# Multilayer cell culture flask

**Who and why**
Cell therapy and vaccine labs outgrow the 175 cm² flask, but want to keep its shelves, robots and protocols. They need a clear, sterile, single-use, screw-capped flask with many growth layers.

**Goals**
- Ten times the growth area of a 175 cm² flask, within 5%, so that protocols scale by ten.
- At least 0.25 mL of medium per cm², and no more than 650 mL in all.
- Filled and emptied through one neck. Layers share medium and cells equally, within 10%.
- Cells breathe incubator air while the flask is shut and lying flat.
- Up to 5 mL of leftover air must not reach the cells once it lies flat.
- One layer can be viewed on an inverted microscope, with its cells no more than 4 mm above the stage.

**Fits and handling**
- Existing pockets: 125 mm wide, 55 mm high, 210 mm long.
- Robot decapper jaws: 33 to 38 mm.
- A pipette with a 10 mm barrel passes through the neck.
- Stands on end on a 10° slope when full.
- Cap comes off within 2.5 turns, bears 2 N m, and lets the user feel that it is shut.
- Label area of at least 25 × 60 mm, readable when standing.

**Environment**
- 4 to 37 °C; outside wiped with 70% ethanol.
- Gamma sterilised to an assurance level of 10⁻⁶. No glue or loose particles in contact with the medium.
- May be shut empty at 20 °C and warmed to 37 °C: threefold strength margin.

**Business**
- 500,000 a year.
- Factory cost, packed and sterile: 20 US dollars or less.

**Maker**
A labware manufacturer with clean-room moulding, blow moulding, extrusion, thermoforming, cutting, printing, welding and assembly. Toolmakers, machine shops, and suppliers of membranes, rubber, foam, packaging and irradiation are on call.

**Design reasoning**

## Ten layers in a 55 mm pocket
The pocket sets the plan of a layer. I take 121 × 151 mm, which leaves room in the 210 mm length for a neck and cap. Inside its walls a layer offers 171.5 cm². Nine layers would give 1,543 cm², below the lower limit of 1,662, so there are ten, with 1,715 cm².

The usual way to let cells breathe is air above the medium and a vented cap. With 3 mm of medium, 5 mm of air and a 1.3 mm plate, a layer takes 9.3 mm, and only five fit. I therefore fill the chambers completely and bring the air in from below, through a gas-permeable floor.

## What 4.9 mm must hold
Each layer is a 0.076 mm polystyrene film, a 3 mm chamber, a 1.3 mm plate and a 0.5 mm air gap: 4.876 mm in all. The 3 mm gives 0.3 mL per cm². The two outer plates are 2 mm thick, because they alone have pressure on one side. Using 2 mm throughout would add 6.3 mm and make the flask 58.8 mm thick, too much for the pocket.

The air gaps are open along both sides and the closed end, about 330 mm of opening for each layer. Staggered bumps 4.5 mm apart carry the film and the liquid on it, and let air pass between them.

## Tying thin plates together
Shut at 20 °C and warmed to 37 °C, the air gains 1.013 × 17/293 = 0.06 bar. On 171.5 cm² that is 103 N, and 310 N with the threefold margin. Two posts in each chamber and six ribs outside the film tie each layer to the one below. The ribs sit in shallow grooves, flush with the outline, so the closed end stays flat to stand on.

The outer plates also bend, and their edges pry at the joints. The first and last layers are therefore welded on eight standoffs as well: six at the grooves and two at the corners.

## Filling through sixty ports
Each chamber has six ports across its neck end. Their roofs rise above the ceiling, so air has no step to stop it. Held upright, all the ports of a chamber are level, and a meniscus can hold about 7 mm of head in a 2.1 mm opening. Tilted 30° toward a narrow side, the outer ports differ by 98.5 × sin 30° = 49 mm: liquid enters the low ones and air leaves by the high ones. The user must learn this tilt. On a narrow side the chambers stand side by side and find one level.

## A neck that keeps its bubble
Air gathers under the cap when the flask is upright. When it is laid flat, that air must not run back to the cells. A wall closes the upper half of the neck's root and continues toward the mouth as a shelf. The space above it is about 2 cm² in section and 38 mm long, or some 7 mL. A ramp on the lower side leads liquid to the ports. The shelf leaves 12.8 mm clear for a pipette. The pocket has no drain, since a hole would let the air through, so liquid in it stays until the flask is tipped or a pipette draws it out.

## Sealing the open end of the stack
A neck piece welded only round its edge would leave the seams between the layers open to the air gaps. A separate flat port plate solves this: its weld grid puts a 1.6 mm rib astride each seam and frames each row of ports. Being flat, it lets the infrared beam reach the whole grid, which the sloping shoulder of the manifold would obstruct. The manifold is then welded round its skirt. At both joints 0.4 mm of rib melts, and a 0.8 mm space takes the flash.

## A cap that tells when it is shut
The cap has a 31.6 × 4.23 mm thread with two turns. A 3 mm foam liner is squeezed 1.1 mm when tight. Solid rubber would need far more force for that travel, and the travel absorbs moulding errors. At 30° before the end, two ribs in the cap click past two lugs on the neck. The liner is then squeezed 0.75 mm, so 0.4 mm of total error still leaves it sealed. The cap is 36.1 mm across, for the robot's jaws.

## One plastic, few tools
All welded pieces are clear medical polystyrene. Ultrasonic welding sheds particles and glue would touch the medium, so the joints are made by laser or infrared, with a clear absorber printed or dispensed only at the weld.

The cost aim decides the layer's construction. A flat plate with a separate wall frame would mean ten more pieces and ten more seals per flask. Instead, plate, walls, ports, posts and bumps are one injection moulding, used nine times. The top tray has the same form in a deeper cavity. Central gates end in small wells, so their scars stay clear of the film.

Guard plate, port plate and manifold are moulded too. The cap is HDPE, which is tough enough for its snap features, moulded on an unscrewing core. Liner and label are die cut. The film is bought, treated and cut to outline.

## Building from the guard plate up
1. Weld a film to each tray and leak-test it.
2. Stack the layers on the guard plate in a nest, welding each at posts and ribs, and the first and last at the standoffs too.
3. Weld on the port plate, then the manifold, and test by air decay.
4. Push the liner into the cap, screw the cap on and apply the label.
5. Bag and irradiate.

## Check against the brief
- **Area:** met, 1,715 cm², 2% under ten times 175.
- **Medium:** met, 0.3 mL per cm² and about 565 mL (ten chambers of 52 mL and 45 mL in the manifold).
- **Filling, emptying and equal sharing through one neck:** to be tested.
- **Breathing while shut:** to be tested, above all at mid-width, 60 mm from the side openings.
- **Leftover air:** met on a level shelf, about 7 mL held.
- **Viewing:** met, cells 3.1 mm above the stage. The bumps cover about a tenth of the view and the label 13%.
- **Pocket:** met, 122 × 52.5 × 204 mm.
- **Decapper:** met, 36.1 mm.
- **Pipette:** met, 12.8 mm clear at the shelf.
- **Standing:** met, more than 15°, from half the 52 mm base under a centre of mass some 83 mm up.
- **Cap:** two turns, met; 2 N m and the feel of the click, to be tested.
- **Label:** met, 32 × 72.5 mm, on an upright face when the flask stands.
- **Temperature, ethanol, sterility and cleanliness:** to be tested. The medium touches no glue.
- **Warmed shut:** to be tested. I estimate about 30 MPa in the outer plates at threefold pressure, against about 40 for polystyrene. Shut empty at 4 °C, the flask reaches 0.12 bar and half the margin is gone. There is no relief valve, so the instructions must say to loosen the cap.
- **Cost:** not costed. The repeated one-piece tray, the shared tray form and the die-cut liner and label serve it. Pieces, welding, packing and irradiation must be priced against the 20 US dollars before tools are ordered.
- **Volume:** not shown. 500,000 flasks a year take 4.5 million trays and 5 million films, so mould cavities and welding stations must be sized for that.

design.py (build123d, millimetres) builds the pieces and their assembly, and ends with product, the parts list, where each made piece names the folder of its shop programs. Its other words: bodies: what moves as one, the first standing still; joins: how the copies of a body hold; joints: a tree, each at 0 in the pose drawn; holds_by: the pair that keeps a setting, or hand, or load; flexible: thin and springy; stops: copies that meet at the end of a range; order: each copy with the way it comes from, and how far; show: about six seconds of the product at work; comes_out: pulls right out; yearly: how many are made in a year; spec: the ratings, loads, sizes and flows of such a product; fills: oil, gas, sand, potting or vacuum in a vessel, not drawn.

FILE: design.py
"""Multilayer cell culture flask: ten chambers with gas-permeable floors, 1720 cm2, standing on its closed end."""
from math import hypot, radians, tan

from build123d import *
from build123d import SkipClean


# Stack. Its pieces are built lying flat, centred, with the neck end toward +y.
LAYERS, WIDTH, LENGTH, CORNER, DRAFT = 10, 121, 151, 8, 1
FILM, CHAMBER, PLATE, GAP = 0.076, 3, 1.3, 0.5  # one layer from its floor upward
OUTER_PLATE = 2  # of guard plate and top tray, the two that have pressure on one side only
PITCH = FILM + CHAMBER + PLATE + GAP
RIM, END_WALL, COVE, POST_COVE, FILM_INSET = 1.8, 2, 0.35, 1, 0.7
FOOT, FOOT_VENT = 0.5, 16
DEPTH = FOOT + GAP + LAYERS * PITCH - PLATE + 2 * OUTER_PLATE
SUPPORT_PITCH = 54  # of the posts, and of the grooves in both sides and the closed end
GROOVE_W, GROOVE_DEPTH, GROOVE_R, GROOVE_EDGE_R, RIB_W, RIB_OUT = 8, 2.2, 3.5, 2.5, 1.6, 2
NECK_STANDOFF = 7.5
POST_D, POST_BORE, ARM_SPAN, ARM_W = 6.5, 4.2, 11, 1
POST_FLOOR, RIB_PLAY = 1, 0.1
WELL_D, WELL_DEPTH, SWELL_D, SWELL_H = 2, 0.6, 3, 0.4  # the gate's scar lies in a well, clear of the next film
BUMP_D, BUMP_TAPER, BUMP_SIDES = 1.6, 30, 10
BUMP_STEP, BUMP_COLUMNS, BUMP_ROWS = 3.175, 17, 22  # counted each way from the middle
PORTS, PORT_PITCH, PORT_W = 6, 19.7, 16.5
PORT_H, PORT_TIP, PORT_RUN, PORT_R = 2.4, 1.7, 5, 0.8  # a port flares from its tip under the ceiling to its mouth
PORT_Z = (PITCH - FILM) / 2
LABEL_W, LABEL_L, LABEL_T, LABEL_R, LABEL_X, LABEL_Z = 32, 72.5, 0.1, 2, -36.5, 103
GUIDE_L, GUIDE_W, GUIDE_H = 13, 0.8, 0.2  # a raised angle at the label's corner

# The two welds at the neck end. Their ribs melt down by MELT, and the flash stays in the trap that is left beside them
MELT, TRAP = 0.4, 0.8  # the ribs are drawn whole, as the pieces meet
GRID_W, SEAM_RIB, EDGE_RIB, SKIRT_RIB = 118.2, 1.6, 1.2, 0.8
KEY_W, KEY_H, KEY_LEAD, KEY_PLAY, FIELD_H = 1, 0.6, 20, 0.2, 0.4  # tongues and a raised field locate the pieces

# Port plate and manifold. The heights of each count from the face that it is welded to.
FLANGE_W, FLANGE_D, FLANGE_T, EDGE_R = 122, DEPTH - FOOT, 2.2, 0.6  # the flange stops short of the foot
WALL, SKIRT_D, SKIRT_H = 1.5, 50.5, 4
SKIRT_Y = (SKIRT_D - DEPTH) / 2
EAVES_W, EAVES_D, RIDGE_W, RIDGE_D, RIDGE_H = 116, 45, 18, 14.5, 12.5
NECK_Y, NECK_D, NECK_BLEND = -7, 29.2, 0.8
RAMP_D, RAMP_ANGLE, RAMP_Z = 24, 34, 23.5  # a slanted tube whose axis meets the neck's at that height
NECK_H, LIP_D, LIP_R, LEAD_IN = 43.8, 28, 0.3, 0.5
BORE_D, BORE_TAPER = 24.6, 0.01  # the bore is narrowest at the dam's edge
DAM_Y, DAM_LEAN, DAM_EDGE, DAM_H = -7.5, 0.4, 0.8, 26  # shelf of the bubble trap
THREAD_D, THREAD_PITCH, TURNS, THREAD_Z, FLANK = 31.6, 4.23, 2, 30.5, 0.9
THREAD_TOP = THREAD_Z + TURNS * THREAD_PITCH
MANIFOLD_Z = LENGTH + FLANGE_T + 2 * MELT

# Cap. Its heights count from the open end.
CAP_D, CAP_H, CAP_EDGE_R, BAND_D, BAND_H = 35.8, 24, 1, 36.1, 1.2
KNURLS, KNURL_R, KNURL_ROOT_R, KNURL_DEPTH = 90, 0.65, 0.25, 0.3
RECESS_D, RECESS_DEPTH, RECESS_SLOPE, RECESS_R = 25.4, 2.3, 0.6, 0.5
CROWN_D, CROWN_DROP, DISH_D, DISH_DEPTH, PIP_D, PIP_H = 16.6, 0.6, 12.6, 1.2, 1.2, 0.8
CAP_WALL, CAP_MOUTH, BEAD, BEAD_H = 2, 31.9, 0.4, 1.4
LINER_D, LINER_T, SQUEEZE = 29.1, 3, 1.1
RELIEF_D, RELIEF_TOP_D, RELIEF_H, DETENT_D = 33.9, 33.2, 2.5, 2.4  # the mouth is relieved, but for two round ribs
DETENT, DETENT_FLAT, LUG_W, LUG_H = 0.45, 0.1, 2.4, 1.6  # two lugs on the neck spring the ribs apart by DETENT
DETENT_ANGLE = 30  # before the cap is tight; at the click the liner is a quarter squeezed
CROWN_Z, RECESS_Z = CAP_H - CROWN_DROP, CAP_H - RECESS_DEPTH
DISH_Z, SEAT_Z = CROWN_Z - DISH_DEPTH, RECESS_Z - CAP_WALL
LINER_Z = SEAT_Z - LINER_T
CAP_Z = NECK_H - SQUEEZE - LINER_Z
CAP_THREAD_TOP = LINER_Z - BEAD_H - FLANK

LEAN = tan(radians(DRAFT))
UP = (Align.CENTER, Align.CENTER, Align.MIN)
POSTS = [(0, -SUPPORT_PITCH / 2), (0, SUPPORT_PITCH / 2)]
RIBS = [*[Location((side * (WIDTH - RIB_OUT) / 2, y)) for side in (-1, 1) for _, y in POSTS],
        *[Location((x, (RIB_OUT - LENGTH) / 2), 90) for _, x in POSTS]]


def layer_y(n):
    """Where the rim of tray n lies in the standing flask; tray 0 is next to the guard plate."""
    return DEPTH / 2 - FOOT - OUTER_PLATE - GAP - FILM - n * PITCH


def outline(inset, end):
    """Plan of a layer, drawn in by inset, with its neck end at y = end."""
    edge, base, x = WIDTH / 2 - inset, inset - LENGTH / 2, SUPPORT_PITCH / 2
    side = [(x - GROOVE_W / 2, base, GROOVE_EDGE_R), (x, base + GROOVE_DEPTH, GROOVE_R), (x + GROOVE_W / 2, base, GROOVE_EDGE_R),
            (edge, base, CORNER - inset)]
    for y in (-SUPPORT_PITCH / 2, SUPPORT_PITCH / 2):
        side += [(edge, y - GROOVE_W / 2, GROOVE_EDGE_R), (edge - GROOVE_DEPTH, y, GROOVE_R), (edge, y + GROOVE_W / 2, GROOVE_EDGE_R)]
    side.append((edge, end, EDGE_R))
    corners = side + [(-x, y, radius) for x, y, radius in reversed(side)]
    with BuildSketch() as plan:
        Polygon([(x, y) for x, y, _ in corners], align=None)
        for x, y, radius in corners:
            fillet(plan.vertices().sort_by_distance((x, y, 0))[0], radius)
    return plan.sketch


def inside_rim():
    return outline(RIM, LENGTH / 2 - END_WALL)


def layer_blank(height, rib_foot):
    """A slab of that height, with the standoffs and bosses that keep an air gap over it."""
    with BuildPart() as blank:
        extrude(outline(0, LENGTH / 2 + CORNER), height + GAP, taper=DRAFT)
        split(bisect_by=Plane.XZ.offset(-LENGTH / 2))
        # Air gap: open on three sides between the standoffs, shut by a bar at the neck end
        with BuildSketch(Plane.XY.offset(height)):
            with Locations((0, -NECK_STANDOFF)):
                Rectangle(WIDTH + 2, LENGTH)
            with Locations((-WIDTH / 2, -LENGTH / 2), (WIDTH / 2, -LENGTH / 2)):
                Rectangle(2 * CORNER, 2 * CORNER, mode=Mode.SUBTRACT)
            with Locations(RIBS):
                Rectangle(GROOVE_W, GROOVE_W, mode=Mode.SUBTRACT)
                Rectangle(RIB_OUT + 2 * RIB_PLAY, RIB_W + 2 * RIB_PLAY)
            add(inside_rim())
            with Locations(POSTS):
                Rectangle(ARM_SPAN, ARM_W, mode=Mode.SUBTRACT)
                Rectangle(ARM_W, ARM_SPAN, mode=Mode.SUBTRACT)
        extrude(amount=GAP, mode=Mode.SUBTRACT)
        with Locations((0, 0, height)), Locations(POSTS):
            Cone(POST_D / 2 + GAP, POST_D / 2, GAP, align=UP)
        # A rib in each groove, outside the film; its foot drops into a notch of the layer below and is spot welded there
        with BuildSketch(Plane.XY.offset(rib_foot)):
            with Locations(RIBS):
                Rectangle(RIB_OUT, RIB_W)
        extrude(amount=height - rib_foot, taper=DRAFT)
        # Two tapered tongues flank the port plate's grid
        with BuildSketch(Plane.XZ.offset(-LENGTH / 2)):
            with Locations((0, (height + GAP) / 2)), GridLocations(GRID_W + 2 * KEY_PLAY + KEY_W, 0, 2, 1):
                Rectangle(KEY_W, height + GAP + FILM - SEAM_RIB - 2 * KEY_PLAY)
        extrude(amount=-KEY_H, taper=KEY_LEAD)
    return blank.part


def dry_side(blank, height, post_floor):
    """Staggered bumps carry the next film, and leave room for the bosses. These are cored down to post_floor."""
    grid = [(i * BUMP_STEP, j * BUMP_STEP) for i in range(-BUMP_COLUMNS, BUMP_COLUMNS + 1) for j in range(-BUMP_ROWS, BUMP_ROWS + 1) if (i + j) % 2]
    with BuildPart() as bump:
        with BuildSketch():
            RegularPolygon(BUMP_D / 2, BUMP_SIDES)
        extrude(amount=GAP, taper=BUMP_TAPER)
    with BuildPart() as layer, SkipClean():
        add(blank)
        # Each row stands on a strip of its own, flush with the plate
        with Locations((0, 0, height - GAP)), GridLocations(0, BUMP_STEP, 1, 2 * BUMP_ROWS + 1):
            Box((2 * BUMP_COLUMNS + 1) * BUMP_STEP, BUMP_STEP, GAP, align=UP)
        with Locations((0, 0, height - WELL_DEPTH)):
            Cone(0, WELL_D / 2, WELL_DEPTH, align=UP, mode=Mode.SUBTRACT)
        bore = height + GAP - post_floor
        with Locations((0, 0, post_floor)), Locations(POSTS):
            Cone(POST_BORE / 2 - LEAN * bore, POST_BORE / 2, bore, align=UP, mode=Mode.SUBTRACT)
        with Locations([(x, y, height) for x, y in grid if hypot(x, abs(y) - SUPPORT_PITCH / 2) > (ARM_SPAN + BUMP_D) / 2]):
            add(bump.part)
    return layer.part


def chamber():
    """The room for liquid in a tray, round two posts."""
    with BuildPart() as room:
        extrude(inside_rim(), CHAMBER, taper=DRAFT)
        fillet(room.edges().group_by(Axis.Z)[-1], COVE)
        with Locations(POSTS):
            Cone(POST_D / 2, POST_D / 2 + LEAN * CHAMBER, CHAMBER, align=UP, mode=Mode.SUBTRACT)
        fillet([edge for ring in room.faces().sort_by(Axis.Z)[-1].inner_wires() for edge in ring.edges()], POST_COVE)
        # A swelling under the gate's well keeps the plate's thickness
        with Locations((0, 0, CHAMBER - SWELL_H)):
            Cone(WELL_D / 2, SWELL_D / 2, SWELL_H, align=UP, mode=Mode.SUBTRACT)
    return room.part


def ports():
    """Openings in a tray's neck end. They leave its welding rim unbroken, and rise above the ceiling so that air runs out.
    Tilted on a narrow side, a chamber fills through its low ports and vents through its high ones."""
    sill = PORT_Z - PORT_H / 2
    with BuildPart() as port:
        for run, height in ((0, PORT_H), (PORT_RUN, PORT_TIP)):
            with BuildSketch(Plane.XZ.offset(run - LENGTH / 2)):
                with Locations((0, sill + LEAN * run + height / 2)):
                    RectangleRounded(PORT_W - 2 * LEAN * run, height, PORT_R)
        loft(ruled=True)
    with BuildPart() as row:
        with GridLocations(PORT_PITCH, 0, PORTS, 1):
            add(port.part)
    return row.part


def make_tray(plate=PLATE):
    top = CHAMBER + plate
    with BuildPart() as tray:
        add(layer_blank(top, -FILM - GAP))
        add(chamber(), mode=Mode.SUBTRACT)
        add(ports(), mode=Mode.SUBTRACT)
    return dry_side(tray.part, top, POST_FLOOR)


def make_top_tray():
    return make_tray(OUTER_PLATE)


def make_film():
    with BuildPart() as film:
        extrude(outline(FILM_INSET, LENGTH / 2), FILM)
    return film.part


def foot_recess():
    """A vented foot round the guard plate keeps its viewing face off the shelf."""
    with BuildPart() as recess:
        with BuildSketch():
            add(inside_rim())
            with Locations((0, LENGTH / 2 - END_WALL)):
                Rectangle(FOOT_VENT, 2 * END_WALL)
        extrude(amount=FOOT)
    return recess.part


def make_guard_plate():
    top = FOOT + OUTER_PLATE
    with BuildPart() as guard:
        add(layer_blank(top, 0))
        add(foot_recess(), mode=Mode.SUBTRACT)
        with BuildSketch(Plane((LABEL_X + LABEL_W / 2 + 2 * GUIDE_W, LABEL_Z - (LENGTH + LABEL_L) / 2 - 2 * GUIDE_W, FOOT))):
            Rectangle(GUIDE_L, GUIDE_W, align=(Align.MAX, Align.MIN))
            Rectangle(GUIDE_W, GUIDE_L, align=(Align.MAX, Align.MIN))
        extrude(amount=-GUIDE_H)
    return dry_side(guard.part, top, top)


def skirt_plan(inset):
    with BuildSketch() as plan:
        with Locations((0, SKIRT_Y)):
            RectangleRounded(FLANGE_W - 2 * inset, SKIRT_D - 2 * inset, EDGE_R)
    return plan.sketch


def slots():
    """A slot through the port plate over each port."""
    with BuildPart() as openings:
        with BuildSketch(Plane.XY.offset(TRAP)):
            with Locations([(0, layer_y(n) - PORT_Z) for n in range(LAYERS)]), GridLocations(PORT_PITCH, 0, PORTS, 1):
                RectangleRounded(PORT_W, PORT_H, PORT_R)
        extrude(amount=FLANGE_T + FIELD_H - TRAP, taper=DRAFT)
    return openings.part


def make_port_plate():
    with BuildPart() as plate:
        with BuildSketch(Plane((0, -FOOT / 2, TRAP))):
            RectangleRounded(FLANGE_W, FLANGE_D, EDGE_R)
        extrude(amount=FLANGE_T - TRAP)
        # The manifold's weld rib goes round the raised field, which keeps its flash from the slots
        with BuildSketch(Plane.XY.offset(FLANGE_T)):
            add(skirt_plan((WALL + SKIRT_RIB) / 2 + KEY_PLAY))
        extrude(amount=FIELD_H)
        add(slots(), mode=Mode.SUBTRACT)
        # Weld grid: a rib astride each seam of the stack, and a closed frame round each row of ports.
        # The middle rib runs on between two pairs of tongues, so the layers' heights add up over half the stack only
        with BuildSketch(Plane.XY.offset(TRAP)):
            with Locations((0, layer_y(0) + (FILM + SEAM_RIB) / 2)):
                Rectangle(GRID_W, LAYERS * PITCH + EDGE_RIB, align=(Align.CENTER, Align.MAX))
            with Locations([(0, layer_y(n) - PORT_Z) for n in range(LAYERS)]):
                RectangleRounded(GRID_W - 2 * EDGE_RIB, PITCH - SEAM_RIB, PORT_R, mode=Mode.SUBTRACT)
            with Locations((0, layer_y(LAYERS // 2) + FILM / 2)):
                Rectangle(WIDTH, SEAM_RIB)
        extrude(amount=-TRAP - MELT)
    return plate.part


def shoulder(inset):
    """Skirt, faceted roof and ramp of the manifold: the outside, or with inset the room under it."""
    eaves = SKIRT_H - inset
    with BuildPart() as ramp:
        with Locations(Location((0, NECK_Y, RAMP_Z), (RAMP_ANGLE, 0, 0))):
            Cylinder(RAMP_D / 2 - inset, 2 * NECK_H)
        split(bisect_by=Plane.XZ.offset(-NECK_Y), keep=Keep.BOTTOM)
        split(bisect_by=Plane.XY.offset(eaves))
        split(bisect_by=Plane.XY.offset(THREAD_Z), keep=Keep.BOTTOM)
    with BuildPart() as body:
        with BuildSketch(Plane.XY.offset(TRAP)):
            add(skirt_plan(inset))
        extrude(amount=eaves - TRAP, taper=DRAFT)
        with BuildSketch(Plane((0, SKIRT_Y, eaves))):
            Rectangle(EAVES_W, EAVES_D - inset / 2)
        with BuildSketch(Plane((0, NECK_Y, RIDGE_H - inset))):
            Rectangle(RIDGE_W, RIDGE_D - inset / 2)
        loft(ruled=True)
        add(ramp.part)
    return body.part


def passage():
    """The way past the dam, from the shoulder up to the dam's edge."""
    with BuildPart() as way:
        with BuildSketch(Plane.YZ):
            Polygon((DAM_Y - DAM_LEAN, 0), (NECK_D, 0), (NECK_D, DAM_H), (DAM_Y, DAM_H), align=None)
        extrude(amount=NECK_D, both=True)
        with Locations((0, NECK_Y)):
            Cone(BORE_D / 2 + BORE_TAPER * DAM_H, BORE_D / 2, DAM_H, align=UP, mode=Mode.INTERSECT)
    return way.part


def mouth():
    """The neck's bore down to the dam's edge, and the bubble pocket behind the dam."""
    floor = SKIRT_H + WALL
    with BuildPart() as bore:
        with BuildSketch(Plane.YZ):
            Polygon((-NECK_D, floor), (DAM_Y - DAM_LEAN - WALL, floor), (DAM_Y - DAM_EDGE, DAM_H), (NECK_D, DAM_H),
                    (NECK_D, NECK_H), (-NECK_D, NECK_H), align=None)
        extrude(amount=NECK_D, both=True)
        with Locations((0, NECK_Y, floor)):
            Cone(BORE_D / 2 - BORE_TAPER * (DAM_H - floor), BORE_D / 2 + BORE_TAPER * (NECK_H - DAM_H), NECK_H - floor,
                 align=UP, mode=Mode.INTERSECT)
        lip = BORE_D / 2 + BORE_TAPER * (NECK_H - DAM_H)
        with Locations((0, NECK_Y, NECK_H - 2 * LEAD_IN)):
            Cone(lip - LEAD_IN, lip + LEAD_IN, 2 * LEAD_IN, align=UP)
    return bore.part


def make_manifold():
    neck, thread, lip = NECK_D / 2, THREAD_D / 2, LIP_D / 2
    with BuildPart() as dam:
        with Locations((0, NECK_Y, SKIRT_H)):
            Cone(BORE_D / 2 + WALL - LEAN * DAM_H, BORE_D / 2 + WALL, DAM_H - SKIRT_H, align=UP)
        split(bisect_by=Plane.XZ.offset(-NECK_Y))
    with BuildPart() as manifold:
        add(shoulder(0))
        with BuildSketch(Plane.XZ.offset(-NECK_Y)) as section:
            Polygon((0, SKIRT_H), (neck, SKIRT_H), (neck, THREAD_Z - FLANK), (thread, THREAD_Z), (thread, THREAD_TOP),
                    (lip, THREAD_TOP + FLANK), (lip, NECK_H), (0, NECK_H), align=None)
            fillet(section.vertices().sort_by_distance((lip, NECK_H, 0))[0], LIP_R)
        revolve(axis=Axis((0, NECK_Y, 0), (0, 0, 1)))
        fillet([e for e in manifold.edges().filter_by(GeomType.BSPLINE) if abs(e.center().X) < NECK_D and e.center().Z > SKIRT_H + 0.1], NECK_BLEND)
        # Two detent lugs
        with BuildSketch(Plane((0, NECK_Y, CAP_Z))):
            SlotOverall(CAP_MOUTH + 2 * DETENT, LUG_W, rotation=90)
        extrude(amount=LUG_H)
        add(shoulder(WALL), mode=Mode.SUBTRACT)
        add(dam.part)
        add(passage(), mode=Mode.SUBTRACT)
        add(mouth(), mode=Mode.SUBTRACT)
        # Weld rib under the middle of the skirt's wall
        with BuildSketch(Plane.XY.offset(TRAP)):
            add(skirt_plan((WALL - SKIRT_RIB) / 2))
            add(skirt_plan((WALL + SKIRT_RIB) / 2), mode=Mode.SUBTRACT)
        extrude(amount=-TRAP - MELT)
    return manifold.part


def cap_inside():
    """From the axis outward: the cored crown, the liner's seat and well, its bead, the thread and the plain mouth.
    The well is no wider than the thread's crests, so the core unscrews; the bead's 30 degree flanks strip off it."""
    well, thread = NECK_D / 2, THREAD_D / 2
    with BuildPart() as room:
        with BuildSketch(Plane.XZ):
            Polygon((0, 0), (0, DISH_Z - CAP_WALL), (DISH_D / 2, CROWN_Z - CAP_WALL), (CROWN_D / 2 - RECESS_SLOPE, SEAT_Z),
                    (well - LEAN * LINER_T, SEAT_Z), (well, LINER_Z), (well - BEAD, LINER_Z - BEAD_H / 2), (well, LINER_Z - BEAD_H),
                    (thread, CAP_THREAD_TOP), (thread, THREAD_Z - CAP_Z), (CAP_MOUTH / 2, 0), align=None)
        revolve()
    return room.part


def cap_relief():
    """Room for the neck's lugs. The two ribs that it leaves click past them, and stand nowhere inside the mouth's bore."""
    with BuildPart() as relief:
        Cone(RELIEF_D / 2, RELIEF_TOP_D / 2, RELIEF_H, align=UP)
        with PolarLocations((CAP_MOUTH + DETENT_D) / 2 - DETENT_FLAT, 2, 90 - DETENT_ANGLE):
            Cylinder(DETENT_D / 2, RELIEF_H, align=UP, mode=Mode.SUBTRACT)
    return relief.part


def make_cap():
    root = CAP_D / 2 - KNURL_DEPTH
    with BuildPart() as cap:
        for z in (0, CAP_H - CAP_EDGE_R):
            radius = CAP_D / 2 - KNURL_R - LEAN * z
            with BuildSketch(Plane.XY.offset(z)) as knurl:
                Circle(radius)
                with PolarLocations(-radius, KNURLS):
                    Circle(KNURL_R)
                fillet(knurl.vertices(), KNURL_ROOT_R)
        loft(ruled=True)
        Hole(LIP_D / 2)
        with BuildSketch(Plane.XZ) as section:
            with BuildLine():
                rim = Polyline((0, DISH_Z), (0, 0), (root, 0), (root - LEAN * CAP_H, CAP_H), (RECESS_D / 2, CAP_H),
                               (RECESS_D / 2 - RECESS_SLOPE, RECESS_Z), (CROWN_D / 2 + RECESS_SLOPE, RECESS_Z),
                               (CROWN_D / 2, CROWN_Z), (DISH_D / 2, CROWN_Z))
                TangentArc(rim @ 0, rim @ 1, tangent=(1, 0))
            make_face()
            fillet(section.vertices().group_by(Axis.Y)[-1], CAP_EDGE_R)
            fillet([v for v in section.vertices() if min(abs(v.Y - RECESS_Z), abs(v.Y - CROWN_Z)) < 0.01], RECESS_R)
        revolve()
        with Locations((0, 0, DISH_Z)):
            Cylinder(PIP_D / 2, PIP_H, align=UP)
        Cylinder(BAND_D / 2, BAND_H, align=UP)
        add(cap_inside(), mode=Mode.SUBTRACT)
        add(cap_relief(), mode=Mode.SUBTRACT)
    return cap.part


def make_liner():
    with BuildPart() as liner:
        Cylinder(LINER_D / 2, LINER_T, align=UP)
    return liner.part


def make_label():
    with BuildPart() as label:
        with BuildSketch():
            RectangleRounded(LABEL_W, LABEL_L, LABEL_R)
        extrude(amount=LABEL_T)
    return label.part


if __name__ == "__main__":
    tray, film = make_tray(), make_film()
    ON_END = (90, 0, 0)
    assembly = Compound(children=[
        Location((0, DEPTH / 2, LENGTH / 2), ON_END) * make_guard_plate(),  # Guard plate-1
        *[Location((0, layer_y(n), LENGTH / 2), ON_END) * tray for n in range(LAYERS - 1)],  # Tray
        Location((0, layer_y(LAYERS - 1), LENGTH / 2), ON_END) * make_top_tray(),  # Top tray-1
        *[Location((0, layer_y(n) + FILM, LENGTH / 2), ON_END) * film for n in range(LAYERS)],  # Film
        Location((0, 0, LENGTH + MELT)) * make_port_plate(),  # Port plate-1
        Location((0, 0, MANIFOLD_Z)) * make_manifold(),  # Manifold-1
        Location((0, NECK_Y, MANIFOLD_Z + CAP_Z)) * make_cap(),  # Cap-1
        Location((0, NECK_Y, MANIFOLD_Z + CAP_Z + LINER_Z)) * make_liner(),  # Liner-1
        Location((LABEL_X, DEPTH / 2 - FOOT + LABEL_T, LABEL_Z), ON_END) * make_label(),  # Label-1
    ])

TRAYS = [*[f"Tray-{n + 1}" for n in range(LAYERS - 1)], "Top tray-1"]
FILMS = [f"Film-{n + 1}" for n in range(LAYERS)]
PLATES = ["Guard plate-1", *TRAYS]
NECK_THREAD = {"male": True, "d": THREAD_D, "pitch": THREAD_PITCH, "from": [0, NECK_Y, THREAD_Z], "to": [0, NECK_Y, THREAD_TOP]}
CAP_THREAD = {"male": False, "d": THREAD_D, "pitch": THREAD_PITCH, "from": [0, 0, THREAD_Z - CAP_Z], "to": [0, 0, CAP_THREAD_TOP]}
OPEN = 360 * TURNS
FREE, VENT = round(360 * SQUEEZE / THREAD_PITCH), 135  # the lip leaves the liner; it is half a millimetre clear
IDLE = 0.3  # N mm, with only the cap's weight on the thread
TURN_CAP = {"joint": "cap", "grip": "Cap-1", "at": [CAP_D / 2, NECK_Y, MANIFOLD_Z + CAP_Z + CAP_H / 2], "hold": "Tray-5",
            "by": [["Liner-1", "Manifold-1"], ["Cap-1", "Manifold-1"]], "source": "worked: 210 N on the liner, 20 N on each detent rib, friction 0.2"}
# Moves of the whole flask, by its weight (3.8 N empty, 9.3 N full): degrees of tilt, or mm of lift
MOVE_FLASK = {"mate": "bench", "grip": "Tray-5", "at": [WIDTH / 2, 0, 0.8 * LENGTH], "by": ["weight"], "source": "worked", "from": 0}
LOOSEN = [[0, 0], [2, 750], [DETENT_ANGLE - 6, 570], [DETENT_ANGLE - 3, 1000], [DETENT_ANGLE + 3, 400], [DETENT_ANGLE + 6, 470], [FREE, IDLE]]
TIGHTEN = [[FREE, IDLE], [DETENT_ANGLE + 6, 880], [DETENT_ANGLE + 3, 1370], [DETENT_ANGLE - 3, 900], [DETENT_ANGLE - 6, 1060], [0, 1450]]

product = {
    "name": "Multilayer cell culture flask, 1720 cm2",
    "yearly": 500000,
    "pieces": {
        "Tray": {"folder": "tray", "material": "PS medical", "finish": "clear"},
        "Top tray": {"folder": "top_tray", "material": "PS medical", "finish": "clear"},
        "Film": {"bought": "gas-permeable polystyrene membrane, 0.076 thick, tissue-culture treated, cut to outline",
                 "material": "PS medical", "finish": "clear", "grams": 1.4, "flexible": True},
        "Guard plate": {"folder": "guard_plate", "material": "PS medical", "finish": "clear"},
        "Port plate": {"folder": "port_plate", "material": "PS medical", "finish": "clear"},
        "Manifold": {"folder": "manifold", "material": "PS medical", "finish": "clear", "threads": [NECK_THREAD]},
        "Cap": {"folder": "cap", "material": "HDPE", "finish": "#f4581c plastic", "threads": [CAP_THREAD]},
        "Liner": {"folder": "liner", "material": "foam", "finish": "white plastic"},  # closed-cell PE between two solid PE skins
        "Label": {"folder": "label", "material": "PET", "finish": "white plastic", "flexible": True},
    },
    "bodies": {"flask": ["Guard plate-1"], "cap": ["Cap-1", "Liner-1"]},
    "joins": [
        *[[film, tray, "weld"] for film, tray in zip(FILMS, TRAYS)],  # by laser through the film, round the rim; blades in the ports back the sills
        # Absorber is dispensed on the bosses, rib tops and welded standoffs of each layer only as the next goes on, so the beam meets none on its way
        *[[film, below, "weld"] for film, below in zip(FILMS[1:-1], PLATES[1:])],  # down each clear post: one ring fuses boss, film and post, away from the seal
        # Pressure pries at the edges of the two outer plates. The first and the last layer are welded at their posts and also, down the rim wall,
        # on all eight standoffs below (six grooves, two corners): one pass fuses standoff, film and rim over the film's whole land
        ["Film-1", "Guard plate-1", "weld"],
        [FILMS[-1], TRAYS[-2], "weld"],
        *[[tray, below, "weld"] for tray, below in zip(TRAYS, PLATES)],  # spots at the six ribs, outside the film
        *[["Port plate-1", layer, "weld"] for layer in PLATES],  # infrared through the plate, on its grid
        ["Manifold-1", "Port plate-1", "weld"],  # infrared through the skirt, on its rib
        ["Liner-1", "Cap-1", "snap"],
        ["Label-1", "Guard plate-1", "glue"],
    ],
    # The thread locks itself under the liner's load. The skirt springs oval as the detent passes; it is drawn rigid
    "joints": [{"name": "cap", "type": "screw", "on": "flask", "moves": "cap", "at": [0, NECK_Y, MANIFOLD_Z + NECK_H], "axis": [0, 0, 1],
                "pitch": THREAD_PITCH, "range": [0, OPEN], "comes_out": True, "holds_by": ["Cap-1", "Manifold-1"]}],
    "stops": [{"joint": "cap", "at": 0, "between": ["Liner-1", "Manifold-1"]}],
    "order": [  # the layers are stacked in a nest, each with its neck end and one side against the nest's walls
        {"put": ["Guard plate-1"]},
        *[step for film, tray in zip(FILMS, TRAYS) for step in (
            {"group": f"layer of {tray}", "steps": [{"put": [tray]}, {"put": [film], "from": [0, 1, 0], "travel": 10}]},
            {"put": [f"@layer of {tray}"], "from": [0, -1, 0], "travel": 10})],
        {"put": ["Port plate-1"], "from": [0, 0, 1], "travel": 10},
        {"put": ["Manifold-1"], "from": [0, 0, 1], "travel": 10},
        {"group": "lined cap", "steps": [{"put": ["Cap-1"]}, {"put": ["Liner-1"], "from": [0, 0, -1], "travel": 25}]},
        {"put": ["@lined cap"], "from": [0, 0, 1], "travel": 25},
        {"put": ["Label-1"], "from": [0, 1, 0], "travel": 10},
    ],
    "show": [{"move": {"cap": OPEN}, "seconds": 3}, {"move": {"cap": 0}, "seconds": 3}],
    "fills": [*[{"in": tray, "of": "water", "litres": 0.052} for tray in TRAYS], {"in": "Manifold-1", "of": "water", "litres": 0.045}],
    "spec": {
        "size": [FLANGE_W, DEPTH, MANIFOLD_Z + CAP_Z + CAP_H],
        "mates": [],
        "wetted": [*TRAYS, *FILMS, "Port plate-1", "Manifold-1", "Liner-1"], "meets": ["water", "ethanol"], "range_c": [4, 37],  # ethanol only wipes the outside
        "loads": [{"joint": "cap", "newton_metres": 2},
                  {"on": "Manifold-1", "newtons": 100, "way": [0, 1, 0], "at": [0, NECK_Y - THREAD_D / 2, MANIFOLD_Z + THREAD_Z + THREAD_PITCH]},  # a hand on the neck
                  {"on": "Manifold-1", "newtons": 100, "way": [0, 0, -1], "at": [0, NECK_Y - (LIP_D + BORE_D) / 4, MANIFOLD_Z + NECK_H]},
                  {"in": "Top tray-1", "bar": 0.06}],  # shut empty and warmed to 37 C; it acts in all chambers
        # The way from the mouth to the far end of the first and the last chamber; their air leaves by the same neck
        "flows": [{"of": "water", "bar": 0.02, "in": [0, NECK_Y, MANIFOLD_Z + NECK_H - 2], "out": [0, layer_y(n) - CHAMBER / 2, CORNER], "bore": 2}
                  for n in (0, LAYERS - 1)],
        "acts": [
            {"act": "screw cap open", **TURN_CAP, "from": 0, "to": OPEN, "curve": [*LOOSEN, [OPEN, IDLE]]},
            {"act": "tilt toward a narrow side to fill", **MOVE_FLASK, "to": 30, "curve": [[0, 1.6], [30, 0.3]]},
            {"act": "raise upright as it fills", **MOVE_FLASK, "from": 30, "to": 0, "curve": [[30, -0.6], [0, -4]]},
            {"act": "screw cap close", **TURN_CAP, "from": OPEN, "to": 0, "curve": [[OPEN, IDLE], *TIGHTEN]},
            {"act": "lay flat", **MOVE_FLASK, "to": 90, "curve": [[0, 2], [17, 0], [45, -3.2], [90, -6.4]]},
            {"act": "lift", **MOVE_FLASK, "to": 100, "curve": [[0, 0], [1, 9.3], [100, 9.3]]},
            {"act": "stand upright", **MOVE_FLASK, "from": 90, "to": 0, "curve": [[90, 6.4], [45, 3.2], [17, 0], [0, -2]]},
            {"act": "loosen cap to vent", **TURN_CAP, "from": 0, "to": VENT, "curve": [*LOOSEN, [VENT, IDLE]]},
            {"act": "take cap off", **TURN_CAP, "from": VENT, "to": OPEN, "curve": [[VENT, IDLE], [OPEN, IDLE]]},
            {"act": "pour out, rolling it over a narrow side", **MOVE_FLASK, "to": 135, "curve": [[0, 9.2], [80, 8.5], [135, 3.7]]},
        ],
    },
}
